# Child-sized humanoid robot for care rooms and teaching

**Who needs it, and why**
- Care homes want a robot that leads seated exercises and hands light things across. Universities want the same machine for walking and gesture research.
- A specialist maker builds it and sells it through dealers, who also repair it.

**What it does**
- About 1.3 m tall standing, with two legs, two arms, a head and two grippers.
- Holds 0.5 kg in each hand, 500 mm from the shoulder, without a time limit. Grips things up to 100 mm wide.
- Turns its upper body at least 50° to each side, to take from one side and give to the other.
- Stretches either lower leg out straight while seated.
- Walks on level indoor floors at up to 1 m/s.

**Size and mass**
- At most 42 kg with battery, so that two people can lift it.
- At most 600 mm wide with the arms hanging.
- Sits in a standard wheelchair with 450 mm between the side panels.

**Power and safety**
- 48 V system, 200 W average draw, 2 hours on a charge.
- A stop control to ISO 13850, within reach of a helper standing behind.

**Surroundings**
- Dry rooms, 10 to 35 °C. Outer surfaces are wiped daily with mild disinfectant.

**Service**
- A dealer's workshop can replace the motor unit of any joint with hand tools.
- The robot charges without being opened.

**Volume and cost**
- 100 a year.
- Build cost at most €25,000. The price has no room for large one-off tooling.

The designer's answer:

## What standing, rising and reaching ask of the joints

I set a mass budget of 33 kg, well inside the 42 allowed. Adding up the estimated links gives nearer 38 kg, so I size the joints for 38.

Each leg needs six axes to place a foot freely, each arm seven, and the waist three: 29, plus the grippers.

| Axis | Worst steady load | Rated / peak, N m |
|---|---|---|
| Hip roll, on one leg | (23 kg × 0.134 m + 7.5 kg of lifted leg × 0.268 m) × 9.81 = 50 N m | 60 / 200 |
| Hip pitch, rising, trunk 250 mm ahead | 11.5 kg × 9.81 × 0.25 m = 28 N m | 60 / 200 |
| Knee, rising on two legs | 16.3 kg × 9.81 × 0.226 m = 36 N m | 60 / 200 |
| Waist pitch, upper body 250 mm ahead | 17 kg × 9.81 × 0.25 m = 42 N m | 58 / 234 |
| Shoulder, arm level with 0.5 kg | 1.07 kg m × 9.81 = 10 N m | 20 / 80 |
| Elbow and arm yaw, forearm level | 0.55 kg m × 9.81 = 5.4 N m | 6 / 19 |
| Wrist roll | 0.13 kg m × 9.81 = 1.3 N m | 3.1 |

Forearm twist turns about a line that gravity hardly loads. So does waist yaw while the pelvis is upright. With the pelvis leaning back 25° in a chair, and the upper body reaching 250 mm to one side, yaw needs up to 42 × sin 25° = 18 N m of its rated 20.

## Choices that set the layout

| Question | Chosen | Also weighed | Why it loses |
|---|---|---|---|
| Drive sizes | 6 large, 9 medium, 10 small: about 22 kg | One large drive for all 25 places | 25 × 1.35 = 34 kg, which takes the robot to about 50 kg |
| Hip roll | Large drive | Medium drive | 20 N m rated against 50 |
| Hip pitch axis | Slanted 45°, hips 268 mm apart | Level, back to back | 2 × (59 + 74 + 9) = 284 mm before any cable, which adds to the hip roll load |
| Waist tilt | Two medium drives working together through rods | One medium drive on each axis | 20 N m rated against 42 |
| Ankle | Two small drives in the shin, with rods | One small drive on each axis | 6 N m rated instead of 13.8, and its mass swings at the foot |
| Covers | Printed | Moulded | 39 different pieces means 39 moulds, for 100 robots a year |

The slanted hip has a price: a straight forward swing needs several hip axes moving at once.

## Three drives from two frames

Large and medium share an 86 mm case and one motor; the small drive is 52 mm. The 86 mm motor gives 0.095 N m/A × 15 A = 1.4 N m. Through 48:1 at 90% that is about 60 N m, and through 16:1 about 20. All planetary stages of a drive run in one ring gear. I choose planetary gears over strain wave gears for cost, and accept some backlash.

A crossed roller bearing carries each output. At the hip pitch drive, one-leg standing tilts it with at most 50 N m + 300 N × 72 mm = 72 N m. That makes 2 × 72 / 0.0575 + 300 = 2.8 kN, against a static rating of 11.3 kN.

Each drive is hollow, with an 11 or 6 mm way for the leads. Its driver board sits in its own end cap.

## Waist and ankles on rods

The trunk hangs on a steel cross in plain bushes. Two 26 mm cranks pull on rods whose feet stand 66 mm to the side and 38 mm behind the centre. Working together, the drives give 2 × 20 × 38/26 = 58 N m in pitch. At peak, with the cranks level, a rod carries 80 / 0.026 = 3.1 kN. Its M10 screw, loaded 11 mm from its seat, then sees about 640 MPa, so it is class 12.9. Bent 30° forward, the cranks stand about 50° off level, and with the leaning rods only 15.5 mm of lever is left, so the same torque would pull with 80 / 0.0155 = 5.2 kN: about 1,050 MPa, too near the yield of 1,100. The controller must therefore hold each rod to 3.1 kN, and the screw's fatigue has to be worked out.

The ankle works the same way: 2 × 6 × 30/26 = 13.8 N m rated and 44 peak. On one foot, the rated torque holds the weight 37 mm ahead of the ankle, and the peak 117 mm. The toe's edge lies further out, so the controller must keep off it.

## Hands

One servo drives two meshed gears, and each finger hangs on a parallelogram, so the pads stay parallel. They open from 1 to 120 mm. Nearly shut, where they are weakest, 2 N m gives 2 / (2 × 0.06) = 17 N. Holding 0.5 kg at a friction of 0.5 takes 5 N.

## Pieces, materials and processes

| Family | Material | Process | What it asks of the shape |
|---|---|---|---|
| Brackets, limb frames, plates | 7075-T6 | Milled | Cutter radii in hollow corners |
| Drive housings | 6061-T6 | Turned, drilled; end caps also milled | Round sections, holes on circles |
| Crosses | 42CrMo4 | Milled, tapped | Flat bar, threads in the arm ends |
| Rods | Stainless 303 | Threaded bar | Straight, one diameter |
| Deck, tray, head bracket | 5052 | Laser cut; two have a bend | Flat blanks |
| Covers | PA12 | Powder printed, painted | 2 mm walls, 9 mm screw posts, brass inserts |
| Visor | PC | Thermoformed | Shallow, no undercut |
| Soles | Rubber | Moulded | Widest at the top |

The shin frame shows the margin in the metal. Its 10 × 44 mm neck, less a tapped hole, sees about 70 MPa at the knee's 200 N m peak, and about 20 more from the weight, which stands 41 mm beside it. The alloy yields at about 500. Fatigue at the hole is still to be calculated.

Motor kits, reducers, bearings, rod ends, wrist pushers, gripper servos, computer, cameras and battery are bought.

## Power, leads and the stop

Thirteen pairs of cells in series give 48 V, and 9 Ah gives about 430 Wh. At 200 W that lasts 2.1 hours. The charging socket is reached through an opening in the battery door.

A chain of power and data leads runs from drive to drive along each limb, through the hollow shafts. They are threaded with bare contacts, and the plug housings follow.

The latching, normally closed stop button stands behind the right shoulder. It cuts the drives and leaves the computer on. There are no brakes, so a standing robot sinks when stopped and must be held by its handle or kept seated. One helper can't surely hold 38 kg, so before release it needs a device that catches it whenever it stands or walks.

## Building and repairing it

1. Build and test each drive on the bench.
2. Screw three drives between the pelvis plates, then build the legs downward.
3. Build the trunk on its spine plate, and join it to the pelvis by cross and rods. Fit its shells, then slide the battery in from behind.
4. Add arms, grippers and head.

The drives and nearly all covers are screwed on. Changing a drive means taking contacts out of a plug housing.

## Check against the brief

- **Height about 1.3 m:** met, 1,272 mm.
- **Mass 42 kg:** to be weighed; estimated at 38, above the 33 kg budget.
- **Width 600 mm:** met, about 560 mm; the arms must hang 4° outward, so that the grippers clear the hips.
- **450 mm seat:** met with the pelvis leaning back 15° or more and the thighs level: 390 mm across the hip covers. Sitting upright, the slanted hips spread the knees to about 500 mm.
- **0.5 kg at 500 mm:** the torque suffices, even at 576 mm, but holding without a time limit isn't shown. The elbow has only a tenth in hand, so its heating is to be tested; if it runs too hot, it needs a larger motor.
- **Grip 100 mm:** met, 120 mm.
- **Turn 50°:** met, 60° each way.
- **Straight lower leg:** met; the knee travels from 0 to 130°.
- **Walking at 1 m/s:** to be tested. With the foot on the floor, the leg swings at about 17 rpm, for which the slanted hip pitch drive needs 17 × 1.41 = 24 of its 85 rpm. The free leg swings forward faster; its speed and the ankle torque, which is the likelier limit, must be calculated for the whole gait first.
- **48 V:** met.
- **200 W and 2 hours:** to be tested; the draw is an estimate. A new battery has only about 8% in hand, so if draw or ageing takes more, it needs cells of higher capacity.
- **Stop control:** missed as long as nothing catches the sinking robot. The button is placed and latching as asked. For the catching device, a frame that keeps up at 1 m/s, the slack of its strap and the pull on the robot's handle or neck have to be worked out; the model doesn't have it. ISO 13850 is to be assessed with it; the yellow background that it asks for behind the button isn't in the model yet.
- **10 to 35 °C, and wiping:** warmth to be tested, wiping missed. Bare vents would let liquid run in to the battery and the waist drives, so a cup, printed in one with the back shell, stands behind each block of slots. Liquid runs out again through the lowest slot, and air passes over the cup's rim. The upper cups are only 11 mm high and 28 mm deep: with the trunk more than about 20° forward they spill inward, so the back must be wiped with the trunk upright or leaning back. The open 65 mm waist gap lets in liquid, and fingers too. Before release a soft cover must close it. Its folds and both its edges have to be worked out, so that it follows 60° of turn and 30° of tilt and stays clear of the rods; the model doesn't have it. The test at 35 °C has to include this cover and the cups. Paint and visor have to be tried with the disinfectant, which can craze polycarbonate.
- **Hand-tool repair:** to be tested with a dealer.
- **Charging unopened:** met.
- **€25,000:** not costed. Printed covers, planetary gears and few drive sizes serve it, but pieces and assembly hours must be priced before release.
- **100 a year:** no process here needs more volume.

design.py (build123d, millimetres) builds the pieces and their assembly, and ends with product, the parts list, where each made piece names the folder of its shop programs. Its other words: bodies: what moves as one, the first standing still; joins: how the copies of a body hold; joints: a tree, each at 0 in the pose drawn; loops: pins that close a linkage; couples: gears, screws, belts and cables; cables: drawn only; order: each copy with the way it comes from, and how far; show: about six seconds of the product at work; yearly: how many are made in a year; spec: the ratings, loads, sizes and flows of such a product; drives: what moves each axis; tools: tool points with their payload; balances: it walks, flies, swims or balances. Part 1 of 5:

FILE: design.py
"""A child-sized electric humanoid: 29 body axes and two grippers, seated.

Each link has a frame of its own, which is upright when the robot stands with hanging arms:
+x to its left, -y forward, +z up. A drive's frame has z = 0 on the output face and the case below it.
"""

import math
from contextlib import contextmanager
from functools import cache
from types import SimpleNamespace as Sizes

from build123d import *


# ---------------------------------------------------------------- skeleton
SEAT_HEIGHT, LEAN = 223, 25
HIP_X, HIP_Z, HIP_SLANT = 134, -54, 45
THIGH, SHIN, ANKLE_HEIGHT = 226, 305, 45
WAIST_YAW_Z, WAIST_RISE = 116, 40
SHOULDER_X, SHOULDER_Z = 205, 256
UPPER_ARM, FOREARM = 165, 250
ROLL_OFFSET = 59  # from a pitch drive's output face to the roll axis, at hip and shoulder

# Travel of each axis, counted from standing upright. The two axes of a waist, ankle or wrist reach their ends one at a time, not both together.
LIMITS = {
    "waist yaw": (-60, 60), "waist roll": (-15, 15), "waist pitch": (-15, 30),
    "hip pitch": (-45, 110), "hip roll": (-35, 60), "hip yaw": (-60, 60), "knee": (0, 130),
    "ankle pitch": (-25, 30), "ankle roll": (-20, 20),
    "shoulder pitch": (-50, 170), "shoulder roll": (-5, 120), "arm yaw": (-90, 90), "elbow": (0, 115),
    "forearm twist": (-90, 90), "wrist pitch": (-25, 25), "wrist roll": (-30, 30), "grip": (-4.5, 66),
}
POSE = {
    "waist yaw": 4.5, "waist roll": 0, "waist pitch": 6.5,
    "left hip pitch": 84, "left hip roll": -32, "left hip yaw": 46, "left knee": 34.5,
    "left ankle pitch": 7, "left ankle roll": 1,
    "right hip pitch": 84.5, "right hip roll": -33, "right hip yaw": 57.5, "right knee": 43,
    "right ankle pitch": 1, "right ankle roll": -4,
    "left shoulder pitch": 0, "left shoulder roll": -2, "left arm yaw": -2.5, "left elbow": 86,
    "left forearm twist": 0, "left wrist pitch": 0, "left wrist roll": -27, "left grip": 0,
    "right shoulder pitch": 4, "right shoulder roll": 6.5, "right arm yaw": 13, "right elbow": 83,
    "right forearm twist": -30, "right wrist pitch": 0, "right wrist roll": 29, "right grip": 0,
}

# ---------------------------------------------------------------- fits and screws
LEAD = 0.5  # lead-in chamfer
SLIP, BOND, TIGHT = 0.04, 0.06, 0.02  # off a spigot, off a bonded seat, on a pressed seat
RETAINED, PIN_PLAY, SQUEEZE = 0.03, 0.05, 0.3  # in a close sliding seat, round a pin that slips in, on a rubber bush
K5, N7 = 0.008, 0.01  # the press of a thin ball bearing on its shaft, and in its bore
NIP, SHIELD_PRESS = 0.2, 0.06  # the gap that is left where screws clamp a bearing's ring; the press of a motor shield's rim
PITCH = {2: 0.4, 2.5: 0.45, 3: 0.5, 4: 0.7, 5: 0.8, 6: 1.0, 8: 1.25, 10: 1.5}
CLEARANCE = {2: 2.4, 2.5: 2.9, 3: 3.4, 4: 4.5, 6: 6.6}
COUNTERBORE = {2: 4.5, 2.5: 5, 3: 6, 4: 8}
CAP_HEAD = {2: 3.8, 2.5: 4.5, 3: 5.5, 4: 7}
BUTTON_HEAD = {2.5: (4.7, 1.4), 3: (5.7, 1.65), 4: (7.6, 2.2), 6: (10.5, 3.3), 10: (17.5, 5.5)}
SUNK_HEAD = 2.24  # ISO 10642, times the thread's diameter
HEX_KEY = {2: 1.5, 2.5: 1.5, 3: 2, 4: 2.5, 5: 3, 6: 4, 8: 5, 10: 6}
THIN_NUT = {3: (5.5, 1.5), 6: (10, 3), 10: (16, 5)}

# ---------------------------------------------------------------- rotary drives
# Depths are measured down from the output face; those behind the ring gear, down from its back.
# Bus sockets, each with its angled plug: on the 86 frame the Datamate Mix-Tek layout with two 40 A contacts, on the 52 frame the XT30 (2+2).
FRAME_86 = dict(
    case=86, pilot=66, spigot=3, proud=6, circle=78, bolt=4, bolts=range(0, 360, 60), face_screw=14,
    tie=3, ties=(30, 150, 210, 330), tie_sunk=3.5, keys=(108, 252),
    flange=54, boss=20, out_circle=40, out_bolt=4, out_thread=8, dowel=6, dowel_length=24, dowel_proud=6,
    carrier_circle=35, carrier_bolt=4, carrier_bolts=(90, 210, 270, 330), carrier_grip=8, carrier_screw=14, hub=5, cheek=2,
    cross_roller=(45, 70, 10), roller_depth=8, lip=60, module=0.6, ring_teeth=108, sun_length=5.5,
    bearing=(17, 23, 4), code="6703", shield=2, shield_hub=27, shaft_bore=13, flat=0.8, tube=12, tube_bush=(13, 17),
    motor=23, stator=(72, 55), stack=18, winding=2.5, rotor=(54, 48), fins=(-6.5, -11, -15.5, -20),
    code_ring=(27, 35), magnet=24, magnet_track=23, cap=9, board=62, ledge=52, board_circle=57, board_bolts=(30, 150, 270),
    socket=(20, 6), socket_pitch=4, power_leg=2.3, socket_at=19, sockets=(120, 240), plug=6, core=2.6,
    lead_circle=57.5, phase_leads=(60, 0, 300), phase_lead=1.6, thermistor=180, window=5,
)
FRAME_52 = dict(
    case=52, pilot=39, spigot=2.5, proud=5, circle=46.5, bolt=3, bolts=range(45, 360, 90), face_screw=10,
    tie=2.5, ties=(0, 90, 180, 270), tie_sunk=3, keys=(),
    flange=34, boss=14, out_circle=23, out_bolt=3, out_thread=7, dowel=3, dowel_length=16, dowel_proud=3,
    carrier_circle=23, carrier_bolt=2.5, carrier_bolts=(90, 210, 330), carrier_grip=6.5, carrier_screw=10, hub=1.5, cheek=2.5,
    cross_roller=(30, 41, 5), roller_depth=6.5, lip=37, module=0.4, ring_teeth=92, sun_length=4,
    bearing=(12, 18, 4), code="6701", shield=1.5, shield_hub=21, shaft_bore=8, flat=0.6, tube=7, tube_bush=(8, 12),
    motor=16, stator=(41, 27), stack=12, winding=2, rotor=(26, 22), fins=(),
    code_ring=(19, 26), magnet=16, magnet_track=14.6, cap=14, board=37, ledge=28, board_circle=32.5, board_bolts=(0, 180),
    socket=(14.5, 6), socket_pitch=5, power_leg=1.8, socket_at=11, sockets=(90, 270), plug=7.2, core=1.7,
    lead_circle=32, phase_leads=(310, 335, 50), phase_lead=0.9, thermistor=210, window=4.5,
)
# A reducer's stages, from the motor out: teeth of the sun, number of planets, face width. All run in one ring gear.
# At peak torque the tooth roots see 410 MPa (large), 370 (medium) and 215 (small).
LARGE = Sizes(**FRAME_86, name="Large", length=74, stages=((36, 4, 3), (36, 4, 5.5), (54, 6, 8)), rated=60, peak=200, rpm=85, tie_screw=60)
MEDIUM = Sizes(**FRAME_86, name="Medium", length=62, stages=((36, 4, 3), (36, 4, 5.5)), rated=20, peak=80, rpm=260, tie_screw=50)
SMALL = Sizes(**FRAME_52, name="Small", length=56, stages=((40, 4, 2), (40, 4, 3), (40, 6, 4)), rated=6, peak=19, rpm=130, tie_screw=45)
REGISTER = 1.5  # how deep the slices of a case enter each other
BOARD, BOARD_GAP, BOARD_BOLT = 1.6, 7, 2  # a board's thickness, its gap to the motor housing, its screws
# One magnet to a drive: a two-pole ring on the output, read on the circle where its field is as strong radially as tangentially (40 mT).
# The rotor carries a code ring that is read by light, so neither encoder sees the other.
ENCODER_RING, CAP_FLOOR, FIN_GAP, FIN_ROOT, ROTOR_DISC, GEAR_GAP = 2, 1.5, 3, 76, 3, 0.3
TUBE_WALL, TUBE_COLLAR, TUBE_BUSH, TUBE_BUSH_FLANGE = 0.5, (1, 1.5), 3, 0.5  # the collar's step and length
OUT_BOLTS, OUT_DOWELS = range(0, 360, 60), (30, 150)
# In the 86 frame two dowels key each slice of the case to the next, and the case to its link. In the 52 frame the screws' friction holds 23 N m.
KEY, KEY_CIRCLE, KEY_LENGTHS, KEY_IN_RING, SEAT_KEY = 4, 79, (12, 32), 5, 10
SIGNAL_LEG = 0.8  # plated holes for a bus socket's CAN pair
CAN_PAIR = 1.4  # a bus lead is this twisted pair and two power cores

# ---------------------------------------------------------------- crosses and rods
# All swing in flanged plain bushes (bore, outside, length). These are pressed into H7 bores from outside, and the screws' heads run on their flanges.
WAIST_CROSS = Sizes(name="Waist", x=17, y=22, bar=14, bearing=(10, 12, 9), collar=18, ear=8, radius=16, bolt=8, thread=9, head=(16, 3))
ANKLE_CROSS = Sizes(name="Ankle", x=13, y=20, bar=12, bearing=(8, 10, 7.5), collar=15, ear=7, radius=12, bolt=6, thread=7, head=(13, 3))
# At the twist drive's peak a wrist pivot carries 780 N: 25 MPa on its bush, and 2.5 N m on a shoulder that lifts at 6.
WRIST_CROSS = Sizes(name="Wrist", x=9, y=12.5, bar=9, bearing=(8, 10, 5.5), collar=15, ear=4.5, radius=7.5, bolt=5, thread=5, head=(12, 2.5))
EAR_GAP, BUSH_FLANGE, BUSH_CHAMFER, END_PLAY = 1, 1, 1, 0.1  # the chamfer clears the bend under a bush's flange
WAIST_END = Sizes(name="Waist", bolt=10, ball=21, neck=14, width=22, eye=29, thick=9, shank=15, reach=34, thread=14, screw=30, rod=10)
ANKLE_END = Sizes(name="Ankle", bolt=6, ball=14, neck=8.4, width=18, eye=20, thick=6, shank=9, reach=24, thread=10, screw=25, rod=6)
WRIST_END = Sizes(name="Wrist", bolt=3, ball=8, neck=4.6, width=12, eye=11, thick=3, shank=5, reach=13, thread=5, screw=16, rod=3)

# ---------------------------------------------------------------- frames
PLATE, LIGHT_PLATE = 6, 5
MOUNT_SPAN, MOUNT_BAR, MOUNT_THICK, MOUNT_RADIUS, MOUNT_BOLTS = 100, 56, 10, 48, 22
PELVIS_PLATE, REBATE, COLLAR_BOLT_Y = 5, 1.5, 46
HUB, HUB_THICK, HUB_NECK, HUB_SUNK = 68, 14, 64, 6
ROLL_CABLE_Z, CABLE_BUSH_Y, HUB_HOLES = 51, 14, [(-8, 49), (8, 49), (0, 55)]
LARGE_BUSH, SMALL_BUSH, LONG_BUSH = Sizes(bore=6, hole=9, length=14), Sizes(bore=4.5, hole=6, length=4), Sizes(bore=4.5, hole=6, length=11)
ROLL_FACE = MEDIUM.length / 2
HIP_ROLL_FACE, HIP_RING, HIP_RING_BACK, HIP_SADDLE, HIP_HUB_TAIL = 35, 45.5, -23, (24, 12), 46  # the saddle's lower edge (z) and its back (y)
HIP_YAW_Z, HIP_YAW_SHELF, HIP_LEG, HIP_GRIP, CABLE_GROOVE, HIP_CABLE_Z = -62, 13, 12, 8, 7, -54
THIGH_RING, THIGH_LEG, THIGH_RIB, THIGH_RIB_END, THIGH_CHANNEL = 9, 48, 6, (32, -212), 7
KNEE_FACE, KNEE_PLATE, KNEE_GRIP = -36, 10, 7
ANKLE_DRIVES = {"Long": (-1, 4, -110), "Short": (1, -12, -166)}  # by its rod: side of the output, y, z
ANKLE_FACE, SHIN_BLOCK, SHIN_WALL, SHIN_NECK, SHIN_POST = 21, 20, 3, 22, 9
ANKLE_CRANK, ANKLE_CRANK_THICK, FOOT_ARM = 26, 7, 30
ANKLE_ROD_X = ANKLE_FACE + ANKLE_CRANK_THICK + ANKLE_END.width / 2
SOLE, FOOT_PLATE, YOKE_BASE = 6, 4, 6
YOKE_BOLTS = [(x, y) for x in (-19, 19) for y in (-19, 19)]
TILT_X, TILT_Z, SPINE_Y, SPINE_THICK, SPINE_X, SPINE_TOP = 45, 92, 15, 10, 78, 300
TILT_FACE = SPINE_Y + SPINE_THICK + 1
WAIST_CRANK, WAIST_CRANK_THICK, WAIST_ROD_FOOT = 26, 9, (66, 38)
WAIST_CRANK_BOSS, CRANK_BOSS_ACROSS, WAIST_CRANK_SCREW = 6, 17, 35  # the rod's ball stands on a boss, so that the lock nut clears the crank when the rod leans
WAIST_BALL_SEAT = WAIST_CRANK_THICK + WAIST_CRANK_BOSS
WAIST_ROD_Y = TILT_FACE + WAIST_BALL_SEAT + WAIST_END.width / 2
WAIST_CAP, WAIST_CAP_THICK, WAIST_CAP_SUNK, WAIST_CAP_CIRCLE, WAIST_CAP_BOLTS = 32, 6, 2, 26, [22.5 + 45 * k for k in range(8)]
# The leads cross the waist yoke flat on its base, between the front ear and the clevis, under a clamp
LEAD_ANGLE, CLAMP_AT, CLAMP_SPAN, CLAMP_WIDTH, CLAMP_FOOT = -35, 33, 19, 7, 2.5
SPINE_FOOT, CLEVIS_TOP, CLEVIS_BRIDGE, CLEVIS_BOLTS, CLEVIS_DOWELS = 26, 52, 10, [(x, z) for x in (-10, 10) for z in (33, 46)], [(-21, 36), (21, 36)]
SIDE_FRONT, SIDE_BACK, SIDE_BOTTOM, SIDE_BOLTS = -44, 46, 160, (170, 188, 206)
DECK, DECK_TOP, DECK_BOLTS, TOP_BOLT_Y = 3, 282, (170, 256), 20
ARM_YAW_Z, ARM_BIB, ARM_PAD = -60, -92, 3
ELBOW_BACK, ELBOW_TOP, ELBOW_LEG, ELBOW_SADDLE, ELBOW_RING, ELBOW_SCREW, ELBOW_CABLE_Z = 22, 48, 38, 6, 8, 14, 32
TWIST_Z, FOREARM_LEG, FOREARM_PAD, FOREARM_BEVEL, FOREARM_SEAT, FOREARM_CABLE_Z, WRIST_FLANGE = -60, 22, 3, 32, 34, -37, 4
WRIST_Z = -FOREARM - TWIST_Z + SMALL.length  # the wrist's centre, from the twist drive's output face
WRIST_SPINE, WRIST_SHELF_Z, WRIST_SHELF, WRIST_BAR, TWIST_BOLTS = 19, -66, 4, 13, (60, 120, 240, 300)
PUSHER, PUSHER_LENGTH, PUSHER_AT, PUSHER_NOSE, PUSHER_ROD, PUSHER_CIRCLE = 28, 54, (-14, 14.5), 9, 7, 20
PUSHER_FORCE, PUSHER_SPEED, WRIST_LINK = 110, 20, 41  # N, mm/s, mm
WRIST_ROD_Y = PUSHER_AT[1] + PUSHER_ROD / 2 + WRIST_END.width / 2

# ---------------------------------------------------------------- gripper, from the wrist's centre
PALM_Z, PALM, PALM_X, PALM_Y, PALM_WALL, PALM_CORNER = -20, 52, 27, 22.5, 3, 6.2
PALM_BOLTS = [(x, y) for x in (-20, 20) for y in (-9, 9)]
KNUCKLE, OUTER_PIVOT, PIVOT_EYE, FINGER_LINK, FINGER_PIN = (13, -68), (31, -54), 6, 60, 4
# Palm and lid close round the gears in a skirt. From SKIRT_Z down it has a slot for the links, with a post in its middle
GEAR_ROOM, SKIRT, SKIRT_Z, LINK_SLOT, SKIRT_POST, KNUCKLE_BOSS = 15, 2, -62, 9, 8, 4
LID_BOLTS, SKIRT_BOLT = [(-11, -29.5), (11, -29.5)], (0, -81)
GEAR_MODULE, GEAR_TEETH, PINION_TEETH, GEAR_Y, GEAR_THICK, GEAR_DOWEL = 1, 26, 15, 13.2, 6, 8
SERVO, SERVO_HOLES, SERVO_X, SERVO_LENGTH, SERVO_SHAFT = (46, 28), (40, 22), 12, 32, 5  # its case lies in the middle of the palm, its shaft at SERVO_X
SERVO_Z = KNUCKLE[1] + math.sqrt((GEAR_MODULE * (GEAR_TEETH + PINION_TEETH) / 2) ** 2 - (KNUCKLE[0] - SERVO_X) ** 2)
FINGER_WIDTH, LINK_THICK, FINGER_PLAY, LINK_BRIDGE = 20, 8, 0.3, (-31, -39)
TIP_LENGTH, TIP_THICK, TIP_FACE, TIP_Z, TIP_BOLT_Y, PAD = 42, 5, -5.8, -7, 5, 2

# ---------------------------------------------------------------- covers
# A row is a section of a cover: where it lies along the loft, its half width, how far it reaches
# to the front and to the back, and how full it is (2: an ellipse, 5: nearly square).
WALL, SEAM, POST, POST_FLOOR, WELL, POST_PILOT = 2, 0.4, 9, 3, 6.2, 1.5
TRUNK_ROWS = [(26, 56, 42, 58, 3), (29, 70, 55, 70, 3), (36, 83, 64, 79, 3), (46, 93, 70, 86, 3), (72, 104, 79, 96, 3), (120, 113, 86, 109, 3.2),
              (150, 117, 88, 113, 3.4), (178, 121, 88, 113, 3.5), (201, 126, 88, 113, 3.6), (231, 140, 85, 113, 3.6), (260, 146, 79, 112.5, 3.6),
              (287, 139, 68, 111.5, 3.4), (304, 127, 53, 106, 3.2), (313, 113, 39, 99, 3), (317, 94, 24, 87, 3)]
CHEST_EDGE = [(0, 80), (45, 82), (73, 88), (90, 110), (99, 155), (108, 198), (122, 230), (129, 253), (117, 282), (93, 301), (81, 312), (78, 330)]
TRIM_Z, TRIM_ROWS = 250, [(97, 54, 74, 72, 2.1), (118, 54, 74, 72, 2.1), (130, 54, 70, 70, 2.1), (138, 53, 62, 64, 2.1), (143, 50, 52, 56, 2.1), (145.3, 43, 42, 48, 2)]
DEPTH_CAMERA_Z, DEPTH_WINDOW, DEPTH_BEVEL, GRILLE, GRILLE_PITCH, GRILLE_HOLE = 265, (80, 17), 25, (94, 214), 4.4, 2
# Two blocks of vents on each side of the back: the slots' heights, their x and size; the front (y) of the cups behind them, and the cups' rims (z)
VENTS, VENT_X, VENT, VENT_CUP_Y, VENT_RIMS = [range(76, 125, 8), (298, 303.5)], 46, (44, 3), 77, (130, 308)
# The pelvis fans out from its middle to the hips: a section's upper end (x, z), its lower end, front, back, fullness.
PELVIS_ROWS = [(0, 172, 0, -37, 69, 80, 3.4), (40, 160, 4.6, -37, 68.5, 79, 3.2), (70, 122, 10, -37, 67, 75, 2.9),
               (90, 87, 17, -37, 65, 69, 2.6), (104, 67, 23, -37.5, 64, 65, 2.4), (118.5, 50.6, 29.4, -38.5, 63, 63, 2.3)]
PELVIS_TOP, COLLAR_EDGE = 117, [(0, 70), (25, 75), (50, 92), (70, 104), (100, 106)]
BAND, BAND_WIDTH, BAND_FULLNESS, BAND_BOLT, BAND_POSTS = 64.2, 26, 2.3, -19, (-9, 9)
BAND_CORNER = 26  # seen from the front, a hip band's inner edge curves away at both ends
LAP_AT, LAP_TILT, LAP_Y, LAP_BOSS, LAP_TAB = (109, 61), 49, 6, 4, 8.5  # on each slope of the pelvis a screw ties the front shell to a tab of the back one
HIP_BALL, HIP_SLOT, HIP_SHROUD, HIP_INSERT = 61, (-HIP_ROLL_FACE - HIP_LEG - 2, 30), 46.5, (29, 58, 46, 5)
KNEE_SPLIT, THIGH_NOTCH, SHIN_NOTCH = -15, 27, 22.5
THIGH_ROWS = [(-226, 58, 56, 56, 3.2), (-195, 58, 56, 56, 3.1), (-150, 57, 57, 57, 2.3), (-88, 57, 57, 57, 2.1), (-76, 55.5, 55.5, 55.5, 2.1), (-68, 51.5, 51.5, 51.5, 2), (-64, 43, 43, 43, 2)]
SHIN_ROWS = [(-262, 48, 45, 55, 2.7), (-220, 52, 47, 56, 2.7), (-170, 56, 50, 57, 2.8), (-110, 56, 50, 57, 3.1), (-45, 54, 48, 55, 3.1), (0, 55, 55, 55, 3.2)]
SHIN_HEM, SHIN_HEM_SLANT = -249, 7
FOOT_MIDDLE, SHOE_ROWS = -10, [(-39, 53, 131, 69, 2.8), (-31, 53, 131, 69, 2.8), (-25, 51, 127, 68, 2.8), (-20, 49, 108, 66, 2.8), (-16, 46, 78, 64, 2.8), (-13, 41, 46, 59, 2.8)]
SHOULDER_ROUND = 40
SHOULDER_ROWS = [(-92.6, 50, 50, 50, 2.2), (-70, 51, 49, 51, 2.3), (-50, 51.5, 48, 51, 2.8), (-32, 56, 47, 50, 3.3), (-10, 61, 47, 50, 3.5), (15, 62, 46.5, 49.5, 3.5), (32, 62, 45.5, 48, 3.5), (46, 62, 43.5, 46, 3.5)]
ELBOW_ROWS = [(-31, 29, 14, 14, 3.5), (-24, 30, 24, 24, 4.2), (-13, 30, 31.4, 31.4, 4.5), (0, 30, 34, 34, 4.5), (38, 30, 34, 34.5, 4.5), (44, 31.5, 34.5, 36, 3.8), (50, 39, 36.5, 39, 3),
              (57, 45, 42, 44, 2.4), (64, 49.5, 48, 49, 2.2), (71.6, 50, 50, 50, 2.2)]
FOREARM_ROWS = [(-112.8, 41.5, 41.5, 41.5, 2), (-80, 42.5, 42, 42, 2), (-48, 44.5, 43, 44, 2), (-22, 47.5, 46, 47.5, 2), (0, 49, 49, 49, 2), (20, 44.7, 44.7, 44.7, 2), (33, 36.2, 36.2, 36.2, 2), (42, 25.2, 25.2, 25.2, 2)]
FOREARM_SLOT, SLEEVE, SLEEVE_MOUTH, SLEEVE_END, SLEEVE_SCALLOP = 32, 83, 80, -122, 11
HEAD_Z, HEAD_CREST = 414, 4  # the head's rows run forward, and reach down and up
HEAD_ROWS = [(-76, 20, 12, 14, 2.2), (-72, 44, 27, 30, 2.3), (-60, 69, 42, 47, 2.4), (-40, 87, 55, 60, 2.5), (-12, 98, 63, 67, 2.6), (15, 100, 65, 68, 2.6), (38, 98.5, 64.5, 66.5, 2.7), (50, 95, 62.5, 64, 2.8), (56, 91, 59.5, 60, 2.8)]
VISOR_Z, BEZEL, BEZEL_THICK, FACE_WINDOW = 410, (88, 53, 49, 2.9), 3, (76, 39, 39, 3.1)
GLUE_LINE, VISOR_ROWS = 0.15, [(53, 84, 47, 48, 3.1), (59, 82, 45, 46, 3.1), (63, 79, 42.5, 43.5, 3), (68, 69, 35, 35, 2.8), (72, 50, 24, 24, 2.5), (74.5, 20, 9.5, 9.5, 2.2)]
EYE_Z, EYE = 466, 11
NECK_Y, NECK, NECK_BORE, NECK_SPIGOT, NECK_CIRCLE, NECK_BOLTS, NECK_TOP = 0, 44, 24, 28, 36, range(45, 360, 90), 358
NECK_COLLAR, NECK_STEP, NECK_WAIST = (66, 56), 1.2, (30, 320, 344)
HANDLE_WIDTH, HANDLE_BAR, HANDLE_Y, HANDLE_TOP, HANDLE_FOOT = 108, 9, 66, 358, (31, 320, 327)

# Where the covers are screwed to the frames and to each other except on the shoulders
PELVIS_FIXINGS, PELVIS_TIES = [(-20, 95), (20, 95)], [(-66, 84), (66, 84), (0, -24)]
HIP_FIXINGS, HIP_TIES, HIP_PINS = [(-17, 51), (17, 51)], [(48, 47), (50, 14)], [(-48, 47)]
THIGH_FIXINGS, THIGH_TIES = [(KNEE_FACE + LARGE.length + PLATE / 2, z) for z in (-140, -152)], [(-49.5, -86), (49.5, -86), (-44, -142)]
SHIN_TIES, SHIN_FIXING, KNEE_FIXINGS = [(-70, SHIN_NECK), (-235, ANKLE_CROSS.radius)], -198, [(14, -32), (14, -44)]
SHOE_BOLTS = [(-33, -92), (33, -92), (-37, -46), (37, -46), (0, 45)]
SHOULDER_FRONT_FIXINGS = [(x, z) for x in (-16, 16) for z in (-40, -85)]
SHOULDER_BACK_FIXINGS = [(x, ARM_YAW_Z + PLATE / 2) for x in (-14, 14)]
ELBOW_FIXINGS, ELBOW_TIES = [(-8, 46), (8, 46)], [(-37, 63), (37, 63)]
FOREARM_FIXINGS, FOREARM_TIES = [(y, TWIST_Z + PLATE / 2) for y in (-6, 6)], [(-33, -100), (33, -100), (37, -32)]
SLEEVE_FIXINGS = [(0, -20), (0, -54)]
TRUNK_FIXINGS = [(x, z) for x in (-72, 72) for z in (225, 288)]
TRUNK_TIES, CHEST_TOP_TIES, CHEST_TIES = [(-104, 128), (104, 128), (-91.5, 311), (91.5, 311)], [(-55, 311), (55, 311)], [(-87, 149), (87, 149)]
TRIM_FIXINGS = [(-30, 211), (32, 216)]
HEAD_TIES, CROWN_TIES = [(-83, HEAD_Z), (83, HEAD_Z)], [(-45, 462), (45, 462)]

# ---------------------------------------------------------------- electrics
SPACER = 4
GATEWAY, GATEWAY_HOLES, GATEWAY_Z, PELVIS_GATEWAY_Z = (70, 56), (42, 48), 263, 32
GATEWAY_PORTS = {"left": (27, 4), "right": (-27, 4), "waist": (0, 12), "feed": (0, -8), "network": (16, -8)}
GATEWAY_BUSES, GATEWAY_SOCKET = {"left": 90, "right": 90, "waist": 0}, 14  # the heading of each bus socket; its height with a straight plug
POWER, POWER_HOLES, POWER_Z = (120, 76), (110, 66), 186
POWER_PORTS = {"battery": (0, -4), "upper": (6, 29), "lower": (14, -31), "stop": (-14, -31), "computer": (-42, -32)}
# Mated connectors, solder cups and sleeves included: section, length from the legs, their pitch and their holes. The angled XT60 lies on its board and looks toward -x.
XT60, XT60_ANGLED = Sizes(body=(15.5, 8.1), length=28, pitch=7.2, hole=4.5), Sizes(body=(15.5, 8.4), length=29, pitch=7.2, hole=2.7, tail=2)
MICRO_FIT = Sizes(body=(9.7, 5.8), length=18, pitch=3, hole=1.02)
FEED, SIGNAL_LEAD, COMPUTER_CORE = 4.2, 2.5, 1.7  # 6 mm2; USB and stop leads; 1 mm2
corners = lambda size, z: [(s * size[0] / 2, z + t * size[1] / 2) for s in (-1, 1) for t in (-1, 1)]
GATEWAY_BOLTS, PELVIS_BOARD_BOLTS, POWER_BOLTS = corners(GATEWAY_HOLES, GATEWAY_Z), corners(GATEWAY_HOLES, PELVIS_GATEWAY_Z), corners(POWER_HOLES, POWER_Z)
BATTERY, BATTERY_Z, BATTERY_BOLTS, DOOR_BOLTS = (130, 78, 134), 146, [(-38, 286), (38, 286)], [(-45, 175), (45, 175), (-45, 255), (45, 255)]  # 26 cells of 21700 lie front to back
BATTERY_PANEL, BATTERY_PANEL_Z = (44, 18, 8), 215  # its on/off button and charging socket
BATTERY_PLUG, BATTERY_GUIDES, GUIDE_LENGTH = (16, 8, 8), [(-56, 186), (56, 186)], 24  # the plug's width and height, and how deep it enters; the guide pins enter first
BLADE_PITCH, BLADE_HOLE = 7.2, 4  # the plug's legs in the power board
TRAY, TRAY_BOLTS, SHEET = (120, 70, 18), [(-13, 134), (13, 134)], 2
SPINE_WINDOWS, SPINE_TOP_BOLTS = [(-45, 45, 150, 222), (-60, -29, 232, 278), (29, 60, 232, 278), (-13, 13, 232, 290), (70, 99, 242, 270), (-99, -70, 242, 270)], (-52, 52)
COMPUTER, COMPUTER_HOLES, COMPUTER_Z, FAN, FAN_HOLES, FAN_CABLE_Z = (110, 80, 28), (100, 70), 204, 40, (32, 32), 238
COMPUTER_INLET = (POWER_PORTS["computer"][0], -30, 10)  # x and y of its supply socket, underneath, and how far the plug stands out
DEPTH_CAMERA, CAMERA_BOLTS = (90, 22, 22), (-22.5, 22.5)
SPEAKER, SPEAKER_DEPTH, SPEAKER_Y = 30, 10, -66
# The stop button stands free behind the right shoulder, away from the handle. A bulkhead in the back shell keeps its lead out of the battery's bay.
STOP_AT, STOP_WAY, STOP_THREAD, STOP_WELL, STOP_BODY = (-109, 75, 296), (-1, 1, 1.4), 16, 34, 26
STOP_CABLE, BULKHEAD_X, BULKHEAD_Z = (-77, 145), -72, (140, 288)
DISPLAY, DISPLAY_HOLES, HEAD_BRACKET_Y = (121, 70, 8), (110, 56), -38


# ================================================================ helpers
X, Y, Z = Vector(1, 0, 0), Vector(0, 1, 0), Vector(0, 0, 1)
FLIP = Rot(180, 0, 0)
ON_BASE = (Align.CENTER, Align.CENTER, Align.MIN)


def at(x, y, z, up=Z, x_dir=None):
    """A place whose z axis points along up."""
    return Plane((x, y, z), x_dir=x_dir or (Y if abs(Vector(up).X) > 0.99 else X), z_dir=up).location


def level(z):
    return Plane.XY.offset(z)


def front(y):
    """The plane of x and z at y; it extrudes forward."""
    return Plane.XZ.offset(-y)


def side(x):
    """The plane of y and z at x; it extrudes to the left."""
    return Plane.YZ.offset(x)


def polar(radius, angle):
    return radius * math.cos(math.radians(angle)), radius * math.sin(math.radians(angle))


def around(circle, angles, z=0, up=Z, origin=Location()):
    """Places on a bolt circle."""
    return [origin * at(*polar(circle / 2, a), z, up) for a in angles]


def mirrored(points):
    """A whole outline from its right half."""
    return [*points, *[(-x, y) for x, y in reversed(points) if x]]


def disc(x, y, radius, mode=Mode.ADD):
    with Locations((x, y)):
        Circle(radius, mode=mode)


def patch(x0, x1, y0, y1, radius=0, mode=Mode.ADD):
    with Locations(((x0 + x1) / 2, (y0 + y1) / 2)):
        size = abs(x1 - x0), abs(y1 - y0)
        RectangleRounded(*size, radius, mode=mode) if radius else Rectangle(*size, mode=mode)


def shape(points, mode=Mode.ADD):
    area = sum(a[0] * b[1] - b[0] * a[1] for a, b in zip(points, [*points[1:], points[0]]))
    Polygon(*(points if area > 0 else points[::-1]), align=None, mode=mode)


def lobe(a, radius_a, b, radius_b, mode=Mode.ADD):
    """Two circles and the tangents between them."""
    heading = math.degrees(math.atan2(b[1] - a[1], b[0] - a[0]))
    spread = math.degrees(math.acos((radius_a - radius_b) / math.dist(a, b)))
    rim = lambda c, r, turn: Vector(*c) + Vector(*polar(r, heading + turn))
    a1, a2, b1, b2 = rim(a, radius_a, spread), rim(a, radius_a, -spread), rim(b, radius_b, spread), rim(b, radius_b, -spread)
    edges = [Edge.make_three_point_arc(a1, rim(a, radius_a, 180), a2), Edge.make_line(a2, b2),
             Edge.make_three_point_arc(b2, rim(b, radius_b, 0), b1), Edge.make_line(b1, a1)]
    add(Face(Wire(edges)), mode=mode)


def round_inside_corners(sketch, radius):
    """The radius that a cutter leaves in each hollow corner of a sketch."""
    face = sketch.face()
    inside = lambda v: sum(face.is_inside(Vector(v) + Vector(*polar(0.2, a + 1))) for a in range(0, 360, 10))
    fillet([v for v in sketch.vertices() if inside(v) > 19], radius)


def half_section(steps):
    """Radius and z round a turned section, from (diameter, z) or (diameter, z, chamfer) at each corner."""
    points = []
    for k, (d, z, *chamfered) in enumerate(steps):
        here = Vector(d / 2, z)
        for other in (steps[k - 1], steps[(k + 1) % len(steps)]) if chamfered else ():
            points.append(here + (Vector(other[0] / 2, other[1]) - here).normalized() * chamfered[0])
        points += [] if chamfered else [here]
    return [(p.X, p.Y) for p in points]


def turned(steps):
    """The solid of a turned section."""
    return Solid.revolve(Face(Wire.make_polygon([(r, 0, z) for r, z in half_section(steps)])), 360, Axis.Z)


def cut_at(places, tool):
    with Locations(*places):
        add(tool, mode=Mode.SUBTRACT)


def drill_point(d):
    return d / 2 / math.tan(math.radians(70))


def drilled(places, d, depth):
    cut_at(places, turned([(0, 0), (d, 0), (d, -depth), (0, -depth)]))


def bored(places, d, depth, lead=LEAD):
    """A fitting bore with its lead-in."""
    cut_at(places, turned([(0, 0), (d + 2 * lead, 0), (d, -lead), (d, -depth), (0, -depth)]))


def dowel_holes(places, d, depth):
    """A blind reamed hole, drilled deeper for the reamer."""
    core, deep = round(d - 0.2, 1), depth + 1
    cut_at(places, turned([(0, 0), (d + 0.6, 0), (d, -0.3), (d, -depth), (core, -depth), (core, -deep), (0, -deep - drill_point(core))]))


def tapped(places, d, depth, through=False):
    """A thread; a blind one is drilled three pitches deeper."""
    core, deep = d - PITCH[d], depth + 3 * PITCH[d]
    bottom = [(0, -depth)] if through else [(core, -depth), (core, -deep), (0, -deep - drill_point(core))]
    cut_at(places, turned([(0, 0), (d, 0), (d, -depth), *bottom]))


def screw_holes(places, d, depth, sunk=0):
    """Clearance holes, counterbored by sunk."""
    mouth = [(COUNTERBORE[d], 0), (COUNTERBORE[d], -sunk)] if sunk else []
    cut_at(places, turned([(0, 0), *mouth, (CLEARANCE[d], -sunk), (CLEARANCE[d], -depth), (0, -depth)]))


def countersunk(places, d, depth):
    head, hole = SUNK_HEAD * d, CLEARANCE[d]
    cut_at(places, turned([(0, 0), (head, 0), (hole, (hole - head) / 2), (hole, -depth), (0, -depth)]))


def pin_holes(places, d, depth, thick):
    """Reamed through a plate, and blind where the metal is thick enough."""
    dowel_holes(places, d, depth) if thick >= depth + 3 else bored(places, d, thick, 0.3)


def output_seat(s, drive, thick, sunk=0, bolts=OUT_BOLTS):
    """Pilot bore, dowel holes and bolt circle of a link on a drive's output."""
    bored([drive * FLIP], s.boss, thick)
    pin_holes(around(s.carrier_circle, OUT_DOWELS, 0, -Z, drive), s.dowel + PIN_PLAY, s.dowel_proud + 0.5, thick)
    screw_holes(around(s.out_circle, bolts, thick, Z, drive), s.out_bolt, thick, sunk)


def rear_seat(s, drive, thick):
    """Pilot bore, dowel holes and bolt circle of a plate behind a drive."""
    bored([drive * Pos(Z=-s.length)], s.pilot, thick)
    screw_holes(around(s.circle, s.bolts, -s.length, Z, drive), s.bolt, thick)
    if s.keys:
        pin_holes(around(KEY_CIRCLE, s.keys, -s.length, Z, drive), KEY - TIGHT, PLATE, thick)


def front_seat(s, drive, depth):
    """Pocket, pilot bore, dowel holes and countersunk bolt circle of a wall that a drive's output looks through."""
    drilled([drive * Pos(Z=-1 - depth) * FLIP], s.case + 1, depth - s.proud + 1)
    bored([drive * Pos(Z=-s.proud) * FLIP], s.pilot, s.proud - 1)
    countersunk(around(s.circle, s.bolts, -1, Z, drive), s.bolt, s.proud - 1)
    if s.keys:  # in a deep pocket no countersink reaches these, and the dowels' own chamfers lead them in
        bored(around(KEY_CIRCLE, s.keys, *((-s.proud, -Z) if depth < s.case / 2 else (-1, Z)), drive), KEY + PIN_PLAY, s.proud - 1, 0.3)


def ear_places(c, axis, centre=Location()):
    """The outer faces of the two ears that carry a cross on its x or y axis."""
    out = (c.x if axis == X else c.y) + EAR_GAP + c.ear
    return [centre * at(*(axis * s * out), axis * s) for s in (1, -1)]


def bearing_seats(c, axis, centre=Location()):
    bored(ear_places(c, axis, centre), c.bearing[1], c.ear, BUSH_CHAMFER)


def shoulder_length(c):
    return EAR_GAP + c.ear + BUSH_FLANGE


def other_hand(piece):
    with BuildPart() as part:
        add(piece)
        mirror(about=Plane.YZ, mode=Mode.REPLACE)
    return part.part


# ================================================================ standard parts
def hex_socket(d, top, depth):
    add(Solid.extrude(Face(Wire.make_polygon([(*polar(HEX_KEY[d] / math.sqrt(3), a), top) for a in range(0, 360, 60)])), (0, 0, -depth)), mode=Mode.SUBTRACT)


def make_cap_screw(d, length):
    with BuildPart() as part:
        add(turned([(0, d), (CAP_HEAD[d], d, d / 10), (CAP_HEAD[d], 0), (d, 0), (d, -length), (0, -length)]))
        hex_socket(d, d, d / 2)
    return part.part


def make_button_screw(d, length):
    head, high = BUTTON_HEAD[d]
    with BuildPart() as part:
        add(turned([(0, high), (0.8 * d, high), (head, high / 4), (head, 0), (d, 0), (d, -length), (0, -length)]))
        hex_socket(d, high, 0.7 * high)
    return part.part


def make_sunk_screw(d, length):
    head = SUNK_HEAD * d
    with BuildPart() as part:
        add(turned([(0, 0), (head, 0), (d, (d - head) / 2), (d, -length), (0, -length)]))
        hex_socket(d, 0, 0.45 * d)
    return part.part


def make_dowel(d, length):
    with BuildPart() as part:
        add(turned([(0, 0), (d, 0, d / 10), (d, length, d / 10), (0, length)]))
    return part.part


def make_thin_nut(d):
    flats, high = THIN_NUT[d]
    with BuildPart() as part:
        with BuildSketch():
            RegularPolygon(flats / 2, 6, major_radius=False)
            Circle(d / 2, mode=Mode.SUBTRACT)
        extrude(amount=high)
    return part.part


def make_ring(bore, outside, width):
    with BuildPart() as part:
        with BuildSketch():
            Circle(outside / 2)
            Circle(bore / 2, mode=Mode.SUBTRACT)
        extrude(amount=width)
    return part.part


def make_bush(b):
    return make_ring(b.bore, b.hole + SQUEEZE, b.length)


def make_flanged_bush(bore, outside, collar, length, flange):
    """Its origin lies under the flange; its far end has a lead-in."""
    with BuildPart() as part:
        add(turned([(bore, flange), (collar, flange), (collar, 0), (outside, 0), (outside, flange - length, 0.3), (bore, flange - length)]))
    return part.part


def make_pivot_bush(c):
    """It is sold oversize for an H7 bore."""
    bore, outside, length = c.bearing
    return make_flanged_bush(bore, outside + TIGHT, c.collar, length, BUSH_FLANGE)


def make_tube_bush(s):
    return make_flanged_bush(s.tube + RETAINED, *s.tube_bush, TUBE_BUSH, TUBE_BUSH_FLANGE)


INNER_SHARE = 0.4  # the inner ring's part of a bearing's section


def make_inner_ring(bore, outside, width):
    return make_ring(bore, bore + INNER_SHARE * (outside - bore), width)


def make_outer_ring(bore, outside, width):
    return make_ring(bore + INNER_SHARE * (outside - bore) + 0.1, outside, width)


def make_insert():
    with BuildPart() as part:
        add(turned([(3, 0), (4, 0), (4, -4), (3, -4)]))
    return part.part


def make_shoulder_screw(c):
    """Its origin lies under the head."""
    (head, high), d, shoulder = c.head, c.bearing[0] - RETAINED, shoulder_length(c)
    with BuildPart() as part:
        add(turned([(0, high), (head, high, 0.3), (head, 0), (d, 0), (d, -shoulder), (c.bolt, -shoulder), (c.bolt, -shoulder - c.thread), (0, -shoulder - c.thread)]))
        hex_socket(c.bolt, high, high - 0.5)
    return part.part


def make_rod_eye(e):
    """The eye of a rod end: the bolt lies along x, the tapped shank points to -z."""
    with BuildPart() as part:
        Cylinder(e.eye / 2, e.thick, rotation=(0, 90, 0))
        add(turned([(0, -e.ball / 2), (e.thick - 0.4, -e.ball / 2), (e.shank, -e.eye / 2 - 2), (e.shank, -e.reach), (0, -e.reach)]))
        Sphere(e.ball / 2 + 0.04, rotation=(0, 90, 0), mode=Mode.SUBTRACT)
        drilled([at(0, 0, -e.reach, -Z)], e.rod, e.thread + 1)
    return part.part


def make_rod_ball(e):
    """The ball of a rod end, with the two necks that let it swing far."""
    with BuildPart() as part:
        Sphere(e.ball / 2)
        Cylinder(e.neck / 2, e.width)
        Hole(e.bolt / 2 + 0.02)
    return part.part


# ================================================================ the rotary drives
def roller_back(s):
    return -s.roller_depth - s.cross_roller[2]


def flange_back(s):
    """It stops short of the carrier's hub, so that the two clamp the crossed roller's inner ring."""
    return roller_back(s) + s.hub + 0.1


def ring_back(s):
    return s.motor + s.cap - s.length


def ratio(s):
    return math.prod(1 + s.ring_teeth / sun for sun, _, _ in s.stages)


def stack_ends(s):
    """From the back of the ring gear. The stack's rear end is the end cap's pilot."""
    return s.stack - s.motor - REGISTER, -s.motor - REGISTER


def shield_end(s):
    """From the back of the ring gear."""
    return stack_ends(s)[1] + ROTOR_DISC + 2


def encoder_back(s):
    """Of both encoder rings, from the back of the ring gear."""
    return stack_ends(s)[1] - 1 - ENCODER_RING


def key_holes(s, z, up, play, depth):
    """For the dowels that carry the ring gear's torque into the case, and on into the link."""
    if s.keys:
        bored(around(KEY_CIRCLE, s.keys, z, up), KEY + play, depth, 0.3)


def housing_back(s):
    """It stops short of the ring gear's shoulder, so that the tie screws clamp the crossed roller's outer ring between its lip and the gear's spigot."""
    return roller_back(s) - REGISTER + NIP


def bearing_housing_section(s):
    seat, back = s.cross_roller[1] + N7, housing_back(s)
    return [(s.lip, s.spigot - s.proud), (s.pilot - SLIP, s.spigot - s.proud, LEAD), (s.pilot - SLIP, -s.proud), (s.case, -s.proud, LEAD),
            (s.case, back, LEAD), (seat, back, LEAD), (seat, -s.roller_depth), (s.lip, -s.roller_depth)]


def make_bearing_housing(s):
    thick = -s.proud - housing_back(s)
    with BuildPart() as part:
        add(turned(bearing_housing_section(s)))
        tapped(around(s.circle, s.bolts, -s.proud), s.bolt, thick, through=True)
        tapped(around(s.circle, s.ties, -s.proud), s.tie, thick, through=True)
        key_holes(s, -s.proud - thick, -Z, -TIGHT, thick)
    return part.part


def output_flange_section(s):
    journal, back, seat = s.cross_roller[0] - N7, flange_back(s), s.tube - TIGHT
    return [(seat, s.spigot, LEAD), (s.boss - SLIP, s.spigot, 0.3), (s.boss - SLIP, 0), (s.flange, 0, LEAD), (s.flange, -s.roller_depth),
            (journal, -s.roller_depth), (journal, back, LEAD), (seat, back, LEAD)]


def make_output_flange(s):
    """Two dowels pass through it, from the planet carrier into the link."""
    thick = -flange_back(s)
    with BuildPart() as part:
        add(turned(output_flange_section(s)))
        tapped(around(s.out_circle, OUT_BOLTS), s.out_bolt, s.out_thread)
        bored(around(s.carrier_circle, OUT_DOWELS), s.dowel - TIGHT, thick, 0.3)
        screw_holes(around(s.carrier_circle, s.carrier_bolts), s.carrier_bolt, thick, sunk=thick - s.carrier_grip)
    return part.part


def motor_housing_section(s):
    outside, shield, top = s.stator[0], -REGISTER - s.shield, stack_ends(s)[0]
    fins = [corner for z in s.fins for corner in ((s.case, z + FIN_GAP), (FIN_ROOT, z + FIN_GAP), (FIN_ROOT, z), (s.case, z))]
    return [(outside, 0, LEAD), (s.case, 0, LEAD), *fins, (s.case, -s.motor, LEAD), (outside + BOND, -s.motor, LEAD), (outside + BOND, top),
            (outside - 2, top), (outside - 2, shield), (outside, shield)]


def make_motor_housing(s):
    """Its origin lies on the back of the ring gear."""
    with BuildPart() as part:
        add(turned(motor_housing_section(s)))
        screw_holes(around(s.circle, s.ties), s.tie, s.motor)
        key_holes(s, 0, Z, -TIGHT, s.motor)
    return part.part


def motor_shield_section(s):
    _, outside, width = s.bearing
    rim, seat, web, end = s.stator[0] + SHIELD_PRESS, outside - N7, -REGISTER - s.shield, shield_end(s)
    return [(seat, -REGISTER, 0.3), (rim, -REGISTER), (rim, web, 0.3), (s.shield_hub, web), (s.shield_hub, end), (seat, end, 0.3), (seat, end + width),
            (outside - 2, end + width), (outside - 2, -REGISTER - width), (seat, -REGISTER - width)]


def make_motor_shield(s):
    """Its hub carries both rotor bearings inside the rotor. Its rim is pressed into the motor housing, down to the ledge. Its origin lies on the back of the ring gear."""
    with BuildPart() as part:
        add(turned(motor_shield_section(s)))
    return part.part


def end_cap_section(s):
    register, heads, recess, seat, back = s.stator[0] + SLIP, s.stator[0] - 2, s.board + 1, -BOARD_GAP - BOARD, -s.cap - s.spigot
    mouth, step = s.tube_bush[0] - TIGHT, -REGISTER - 0.3
    return [(register, 0, 0.3), (s.case, 0, LEAD), (s.case, -s.cap, LEAD), (s.pilot - SLIP, -s.cap), (s.pilot - SLIP, back, LEAD), (mouth, back, 0.3), (mouth, back + CAP_FLOOR),
            (s.ledge, back + CAP_FLOOR), (s.ledge, seat), (recess, seat), (recess, -BOARD_GAP), (heads, -BOARD_GAP), (heads, step), (register, step)]


def socket_places(s, z=0):
    return [Rot(Z=a - 90) * Pos(0, s.socket_at, z) for a in s.sockets]


def make_end_cap(s):
    """Its origin lies on the back of the motor housing."""
    back, seat = -s.cap - s.spigot, -BOARD_GAP - BOARD
    with BuildPart() as part:
        add(turned(end_cap_section(s)))
        tapped(around(s.circle, s.bolts, -s.cap, -Z), s.bolt, min(s.cap, 2.5 * s.bolt), through=s.cap < 2.5 * s.bolt)
        screw_holes(around(s.circle, s.ties, -s.cap, -Z), s.tie, s.cap)
        key_holes(s, 0, Z, PIN_PLAY, s.cap)
        with BuildSketch(level(-s.cap)):
            for a in s.ties:
                lobe(polar(s.circle / 2, a), COUNTERBORE[s.tie] / 2, polar(s.case, a), COUNTERBORE[s.tie] / 2)  # a notch for the tie screw's head
        extrude(amount=s.tie_sunk, mode=Mode.SUBTRACT)
        tapped(around(s.board_circle, s.board_bolts, seat), BOARD_BOLT, min(seat - back, 4), through=seat - back < 4)
        with BuildSketch(level(back)):
            with Locations(*socket_places(s)):
                RectangleRounded(s.socket[0] + 1, s.socket[1] + 1, 2)
        extrude(amount=seat - back, mode=Mode.SUBTRACT)
        with BuildSketch(level(back)):  # the motor's leads are soldered through these windows, and sealed with silicone
            for a in (*s.phase_leads, s.thermistor):
                lobe(polar(s.lead_circle / 2, a), s.window / 2, polar(s.ledge / 2 - 1, a), s.window / 2)
        extrude(amount=seat - back, mode=Mode.SUBTRACT)
    return part.part


def rotor_shaft_section(s):
    nose, sun_seat, journal, shoulder, (_, bottom) = s.sun_length - REGISTER, s.bearing[0] - RETAINED, s.bearing[0] + K5, shield_end(s), stack_ends(s)
    disc_front, hub, end, ring_seat, recess = bottom + ROTOR_DISC, s.rotor[1] - BOND, encoder_back(s), s.code_ring[0] - BOND, s.magnet + 1
    return [(s.shaft_bore, nose), (sun_seat, nose, 0.3), (sun_seat, -REGISTER), (journal, -REGISTER - 0.5), (journal, shoulder), (s.bearing[0] + 2, shoulder), (s.bearing[0] + 2, disc_front),
            (hub, disc_front, 0.3), (hub, bottom), (s.rotor[1] + 2, bottom), (s.rotor[1] + 2, end + ENCODER_RING), (ring_seat, end + ENCODER_RING), (ring_seat, end, 0.3),
            (recess, end), (recess, end + ENCODER_RING + 0.5), (s.shaft_bore, end + ENCODER_RING + 0.5)]


def sun_flat(s):
    return s.bearing[0] / 2 - s.flat


def make_rotor_shaft(s):
    """Its origin lies on the back of the ring gear. A flat drives the sun."""
    with BuildPart() as part:
        add(turned(rotor_shaft_section(s)))
        with BuildSketch(level(-REGISTER)):
            patch(sun_flat(s), s.bearing[0], -s.bearing[0], s.bearing[0])
        extrude(amount=s.sun_length, mode=Mode.SUBTRACT)
    return part.part


def tube_collar(s):
    """Its front and its back."""
    return ring_back(s) + encoder_back(s), ring_back(s) + encoder_back(s) - TUBE_COLLAR[1]


def make_cable_tube(s):
    """It lines the cable's way and carries the output's magnet ring. It is pressed in flush with the flange's boss, and runs in the end cap's bush."""
    bore, collar, (seat, behind_seat), end = s.tube - 2 * TUBE_WALL, s.tube + TUBE_COLLAR[0], tube_collar(s), -s.length - s.spigot
    with BuildPart() as part:
        add(turned([(bore, s.spigot), (s.tube, s.spigot), (s.tube, seat), (collar, seat), (collar, behind_seat), (s.tube, behind_seat), (s.tube, end), (bore, end)]))
    return part.part


def socket_legs(s):
    """Pin, x, y and hole of a bus socket's legs: 48 V, ground and the CAN pair."""
    return [(1, -s.socket_pitch, 0, s.power_leg), (2, 0, 0, s.power_leg), (3, s.socket_pitch, 1, SIGNAL_LEG), (4, s.socket_pitch, -1, SIGNAL_LEG)]

def make_driver_board(s):
    """Its top looks toward the end cap; the encoder chips lie underneath."""
    with BuildPart() as part:
        with BuildSketch():
            Circle(s.board / 2)
            Circle(s.tube / 2 + 0.5, mode=Mode.SUBTRACT)
            with Locations(*around(s.board_circle, [-a for a in s.board_bolts])):
                Circle(BOARD_BOLT / 2 + 0.1, mode=Mode.SUBTRACT)
        extrude(amount=BOARD)
        drilled([Rot(Z=-a - 90) * Pos(x, s.socket_at + y, BOARD) for a in s.sockets for _, x, y, _ in socket_legs(s)[:2]], s.power_leg, BOARD)
    return part.part


def socket_height(s):
    return s.cap + s.spigot - BOARD_GAP - BOARD + s.plug + s.core + 0.1


def make_bus_socket(s, height=None):
    """A keyed socket for two power and two CAN contacts, with its plug in it."""
    with BuildPart() as part:
        with BuildSketch():
            RectangleRounded(*s.socket, 1.6)
        extrude(amount=height or socket_height(s))
    return part.part


def make_stator(s):
    """Lamination stack and winding heads; its origin lies on the back of the ring gear. Slots are left out"""
    (outside, bore), (top, bottom) = s.stator, stack_ends(s)
    with BuildPart() as part:
        add(turned([(bore + 0.5, top + s.winding, 0.3), (outside - 3.5, top + s.winding, 1), (outside - 3.5, top), (outside, top), (outside, bottom),
                    (outside - 3.5, bottom), (outside - 3.5, bottom - s.winding, 1), (bore + 0.5, bottom - s.winding, 0.3), (bore + 0.5, bottom), (bore, bottom), (bore, top), (bore + 0.5, top)]))
    return part.part


def make_ring_gear(s):
    """The ring of the reducer, steel in an aluminium rim, is a slice of the case."""
    bore, register, rear_register, top, back = s.module * s.ring_teeth, s.cross_roller[1] - SLIP, s.stator[0] - SLIP, roller_back(s), ring_back(s)
    with BuildPart() as part:
        add(turned([(bore, top), (register, top, 0.3), (register, top - REGISTER), (s.case, top - REGISTER), (s.case, back),
                    (rear_register, back), (rear_register, back - REGISTER + NIP, 0.3), (bore, back - REGISTER + NIP)]))  # its rear spigot stops short of the motor shield
        screw_holes(around(s.circle, s.ties, top - REGISTER), s.tie, s.length)
        key_holes(s, top - REGISTER, Z, PIN_PLAY, s.length)
    return part.part


def make_carrier(s):
    """The output carrier with its hub, and the stages behind it: planets, sun, and the plate that carries the next planets."""
    top, way, first_sun = roller_back(s), s.tube + 2, s.module * s.stages[0][0]
    z, eye, rim, recess = top - s.cheek, s.carrier_circle - s.dowel - 3, s.flange - 4, first_sun - 1
    plate = (z - (ring_back(s) - REGISTER + GEAR_GAP) - sum(face for _, _, face in s.stages)) / (len(s.stages) - 1)
    with BuildPart() as part:
        add(turned([(eye, top + s.hub), (s.cross_roller[0] - SLIP, top + s.hub, 0.3), (s.cross_roller[0] - SLIP, top), (s.flange, top), (s.flange, z), (eye, z)]))
        for k, (teeth, planets, face) in reversed(list(enumerate(s.stages))):
            sun, ring = s.module * teeth, s.module * s.ring_teeth
            with Locations(*around((ring + sun) / 2, range(0, 360, 360 // planets), z - face)):
                Cylinder((ring - sun) / 4 - 0.1, face, align=ON_BASE)
            if k:
                bore, back = sun - first_sun + way, z - face - plate
                add(turned([(bore, z - GEAR_GAP), (sun, z - GEAR_GAP), (sun, z - face), (rim, z - face), (rim, back), (recess, back), (recess, z - face - GEAR_GAP), (bore, z - face - GEAR_GAP)]))
            z -= face + plate
        drilled(around(s.carrier_circle, s.carrier_bolts, top + s.hub), s.carrier_bolt, s.hub + s.cheek - 0.3)
        bored(around(s.carrier_circle, OUT_DOWELS, top + s.hub), s.dowel + N7, s.hub + s.cheek - 0.3, 0.3)
    return part.part


def make_sun(s):
    """The first stage's, pressed onto the rotor shaft's flat. Its origin lies on the back of the ring gear."""
    (teeth, _, face), hub, low, high = s.stages[0], s.bearing[0] + 2.2, -REGISTER, s.sun_length - REGISTER
    with BuildPart() as part:
        add(turned([(0, low), (hub, low), (hub, low + GEAR_GAP), (s.module * teeth, low + GEAR_GAP), (s.module * teeth, low + face), (hub, low + face), (hub, high), (0, high)]))
        with BuildSketch(level(low)):
            Circle((s.bearing[0] - RETAINED - TIGHT) / 2)
            patch(sun_flat(s) + 0.02, hub, -hub, hub, mode=Mode.SUBTRACT)
        extrude(amount=s.sun_length, mode=Mode.SUBTRACT)
        bored([Pos(Z=low) * FLIP], s.bearing[0] - 2 * s.flat, s.flat + 0.3, s.flat + 0.2)
    return part.part


def make_rotor(s):
    """Magnets on a steel ring."""
    return make_ring(s.rotor[1], s.rotor[0], s.stack)


def make_rotor_encoder_ring(s):
    """Aluminium, with mirror and dark marks on its back."""
    return make_ring(*s.code_ring, ENCODER_RING)


def make_output_encoder_ring(s):
    return make_ring(s.tube + BOND, s.magnet, ENCODER_RING)


# ================================================================ frames
def hip_centre(s):
    """The hip's centre in the pelvis, with z toward the pitch drive."""
    return Pos(s * HIP_X, 0, HIP_Z) * Rot(0, -s * (90 - HIP_SLANT), 0)


PITCH_DRIVE = Pos(Z=ROLL_OFFSET) * FLIP  # in the roll bracket
ROLL_DRIVE, HIP_ROLL_DRIVE = at(0, -ROLL_FACE, 0, -Y), at(0, -HIP_ROLL_FACE, 0, -Y)  # in the roll bracket, and in the link that it turns
PELVIS_DRIVES = [Pos(Z=WAIST_YAW_Z), hip_centre(1) * PITCH_DRIVE, hip_centre(-1) * PITCH_DRIVE]
HIP_YAW_DRIVE = Pos(Z=HIP_YAW_Z)
THIGH_DRIVE = HIP_YAW_DRIVE * Rot(Z=90)
KNEE_DRIVE = at(KNEE_FACE, 0, 0, -X, -Y)  # from the knee
ARM_YAW_DRIVE = at(0, 0, ARM_YAW_Z - SMALL.length, -Z)
ELBOW_DRIVE = at(ELBOW_BACK - SMALL.length, 0, 0, -X, -Y)  # from the elbow
TWIST_DRIVE = at(0, 0, TWIST_Z - SMALL.length, -Z)
BAND_BOLTS = [((p := (drive * Pos(x, 0, BAND_BOLT)).position).X, p.Z) for drive in PELVIS_DRIVES[1:] for x in BAND_POSTS]
PELVIS_FACE = MOUNT_SPAN / 2 - REBATE + PELVIS_PLATE


def mount_bolts(y):
    return [at(x, s * y, -1 - MOUNT_THICK / 2, Y * s) for s in (1, -1) for x in (-MOUNT_BOLTS, MOUNT_BOLTS)]


def pelvis_bolts(way):
    return [p for drive in PELVIS_DRIVES for bolt in mount_bolts(PELVIS_FACE) if (p := drive * bolt).position.Y * way > 0]


def make_drive_mount():
    """Carries a hip pitch or the waist yaw drive between the pelvis plates."""
    with BuildPart() as part:
        with BuildSketch(level(-1)) as outline:
            Circle(MOUNT_RADIUS)
            Rectangle(MOUNT_BAR, MOUNT_SPAN)
            round_inside_corners(outline, 6.5)
        extrude(amount=-MOUNT_THICK)
        front_seat(LARGE, Location(), MOUNT_THICK)
        tapped(mount_bolts(MOUNT_SPAN / 2), 4, 7.5)
        tapped([Pos(0, y, -1) for y in (-COLLAR_BOLT_Y, COLLAR_BOLT_Y)], 2.5, MOUNT_THICK, through=True)
    return part.part


def make_pelvis_plate():
    """The rear one as drawn; the front one is the same, turned round."""
    corner = lambda drive, x, z: (lambda p: (p.X, p.Z))((drive * Pos(x, 0, z)).position)
    waist, hip, half = PELVIS_DRIVES[0], PELVIS_DRIVES[1], MOUNT_BAR / 2
    with BuildPart() as part:
        with BuildSketch(front(PELVIS_FACE)) as outline:
            shape(mirrored([corner(waist, half, -1), corner(hip, half, -119), corner(hip, half, -1), corner(hip, -half, -1), corner(hip, -half, -28)]))
            round_inside_corners(outline, 10)
            disc(0, 78, 12, Mode.SUBTRACT)
            patch(-36, 36, PELVIS_GATEWAY_Z - 18, PELVIS_GATEWAY_Z + 18, 8.5, Mode.SUBTRACT)
            for s in (1, -1):
                lobe((s * 56, 24), 12, (s * 62, 18), 12, Mode.SUBTRACT)
        extrude(amount=PELVIS_PLATE)
        for drive in PELVIS_DRIVES:
            with Locations(drive * Pos(0, 0, -1 - MOUNT_THICK)):
                Box(2 * MOUNT_BAR, MOUNT_SPAN, 2 * MOUNT_THICK, align=ON_BASE, mode=Mode.SUBTRACT)
        countersunk(pelvis_bolts(1), 4, PELVIS_PLATE)
        tapped([at(x, PELVIS_FACE, z, Y) for x, z in PELVIS_FIXINGS + PELVIS_BOARD_BOLTS + BAND_BOLTS], 3, PELVIS_PLATE, through=True)
    return part.part


def make_roll_bracket():
    """On the shoulder pitch drive's output, it carries the roll drive by its back."""
    back, under = ROLL_FACE + PLATE, ROLL_OFFSET - HUB_THICK
    with BuildPart() as part:
        with BuildSketch(level(under)) as hub:
            Circle(HUB / 2)
            patch(-HUB_NECK / 2, HUB_NECK / 2, 0, back)
            round_inside_corners(hub, 6.5)
        extrude(amount=HUB_THICK)
        with BuildSketch(front(back)) as ring:
            Circle(MEDIUM.case / 2)
            patch(-HUB_NECK / 2, HUB_NECK / 2, 0, ROLL_OFFSET)
            round_inside_corners(ring, 8.5)
        extrude(amount=PLATE)
        output_seat(MEDIUM, PITCH_DRIVE, HUB_THICK, sunk=HUB_SUNK)
        rear_seat(MEDIUM, ROLL_DRIVE, PLATE)
        drilled([at(0, back, ROLL_CABLE_Z, Y)], LARGE_BUSH.hole, back)  # cable way
        with BuildSketch(front(back)):
            lobe((0, ROLL_CABLE_Z), 5, (0, ROLL_CABLE_Z - 8), 5)
        extrude(amount=PLATE, mode=Mode.SUBTRACT)
        tapped(behind(HUB_HOLES, -HUB / 2, -1), 3, 5)
    return part.part
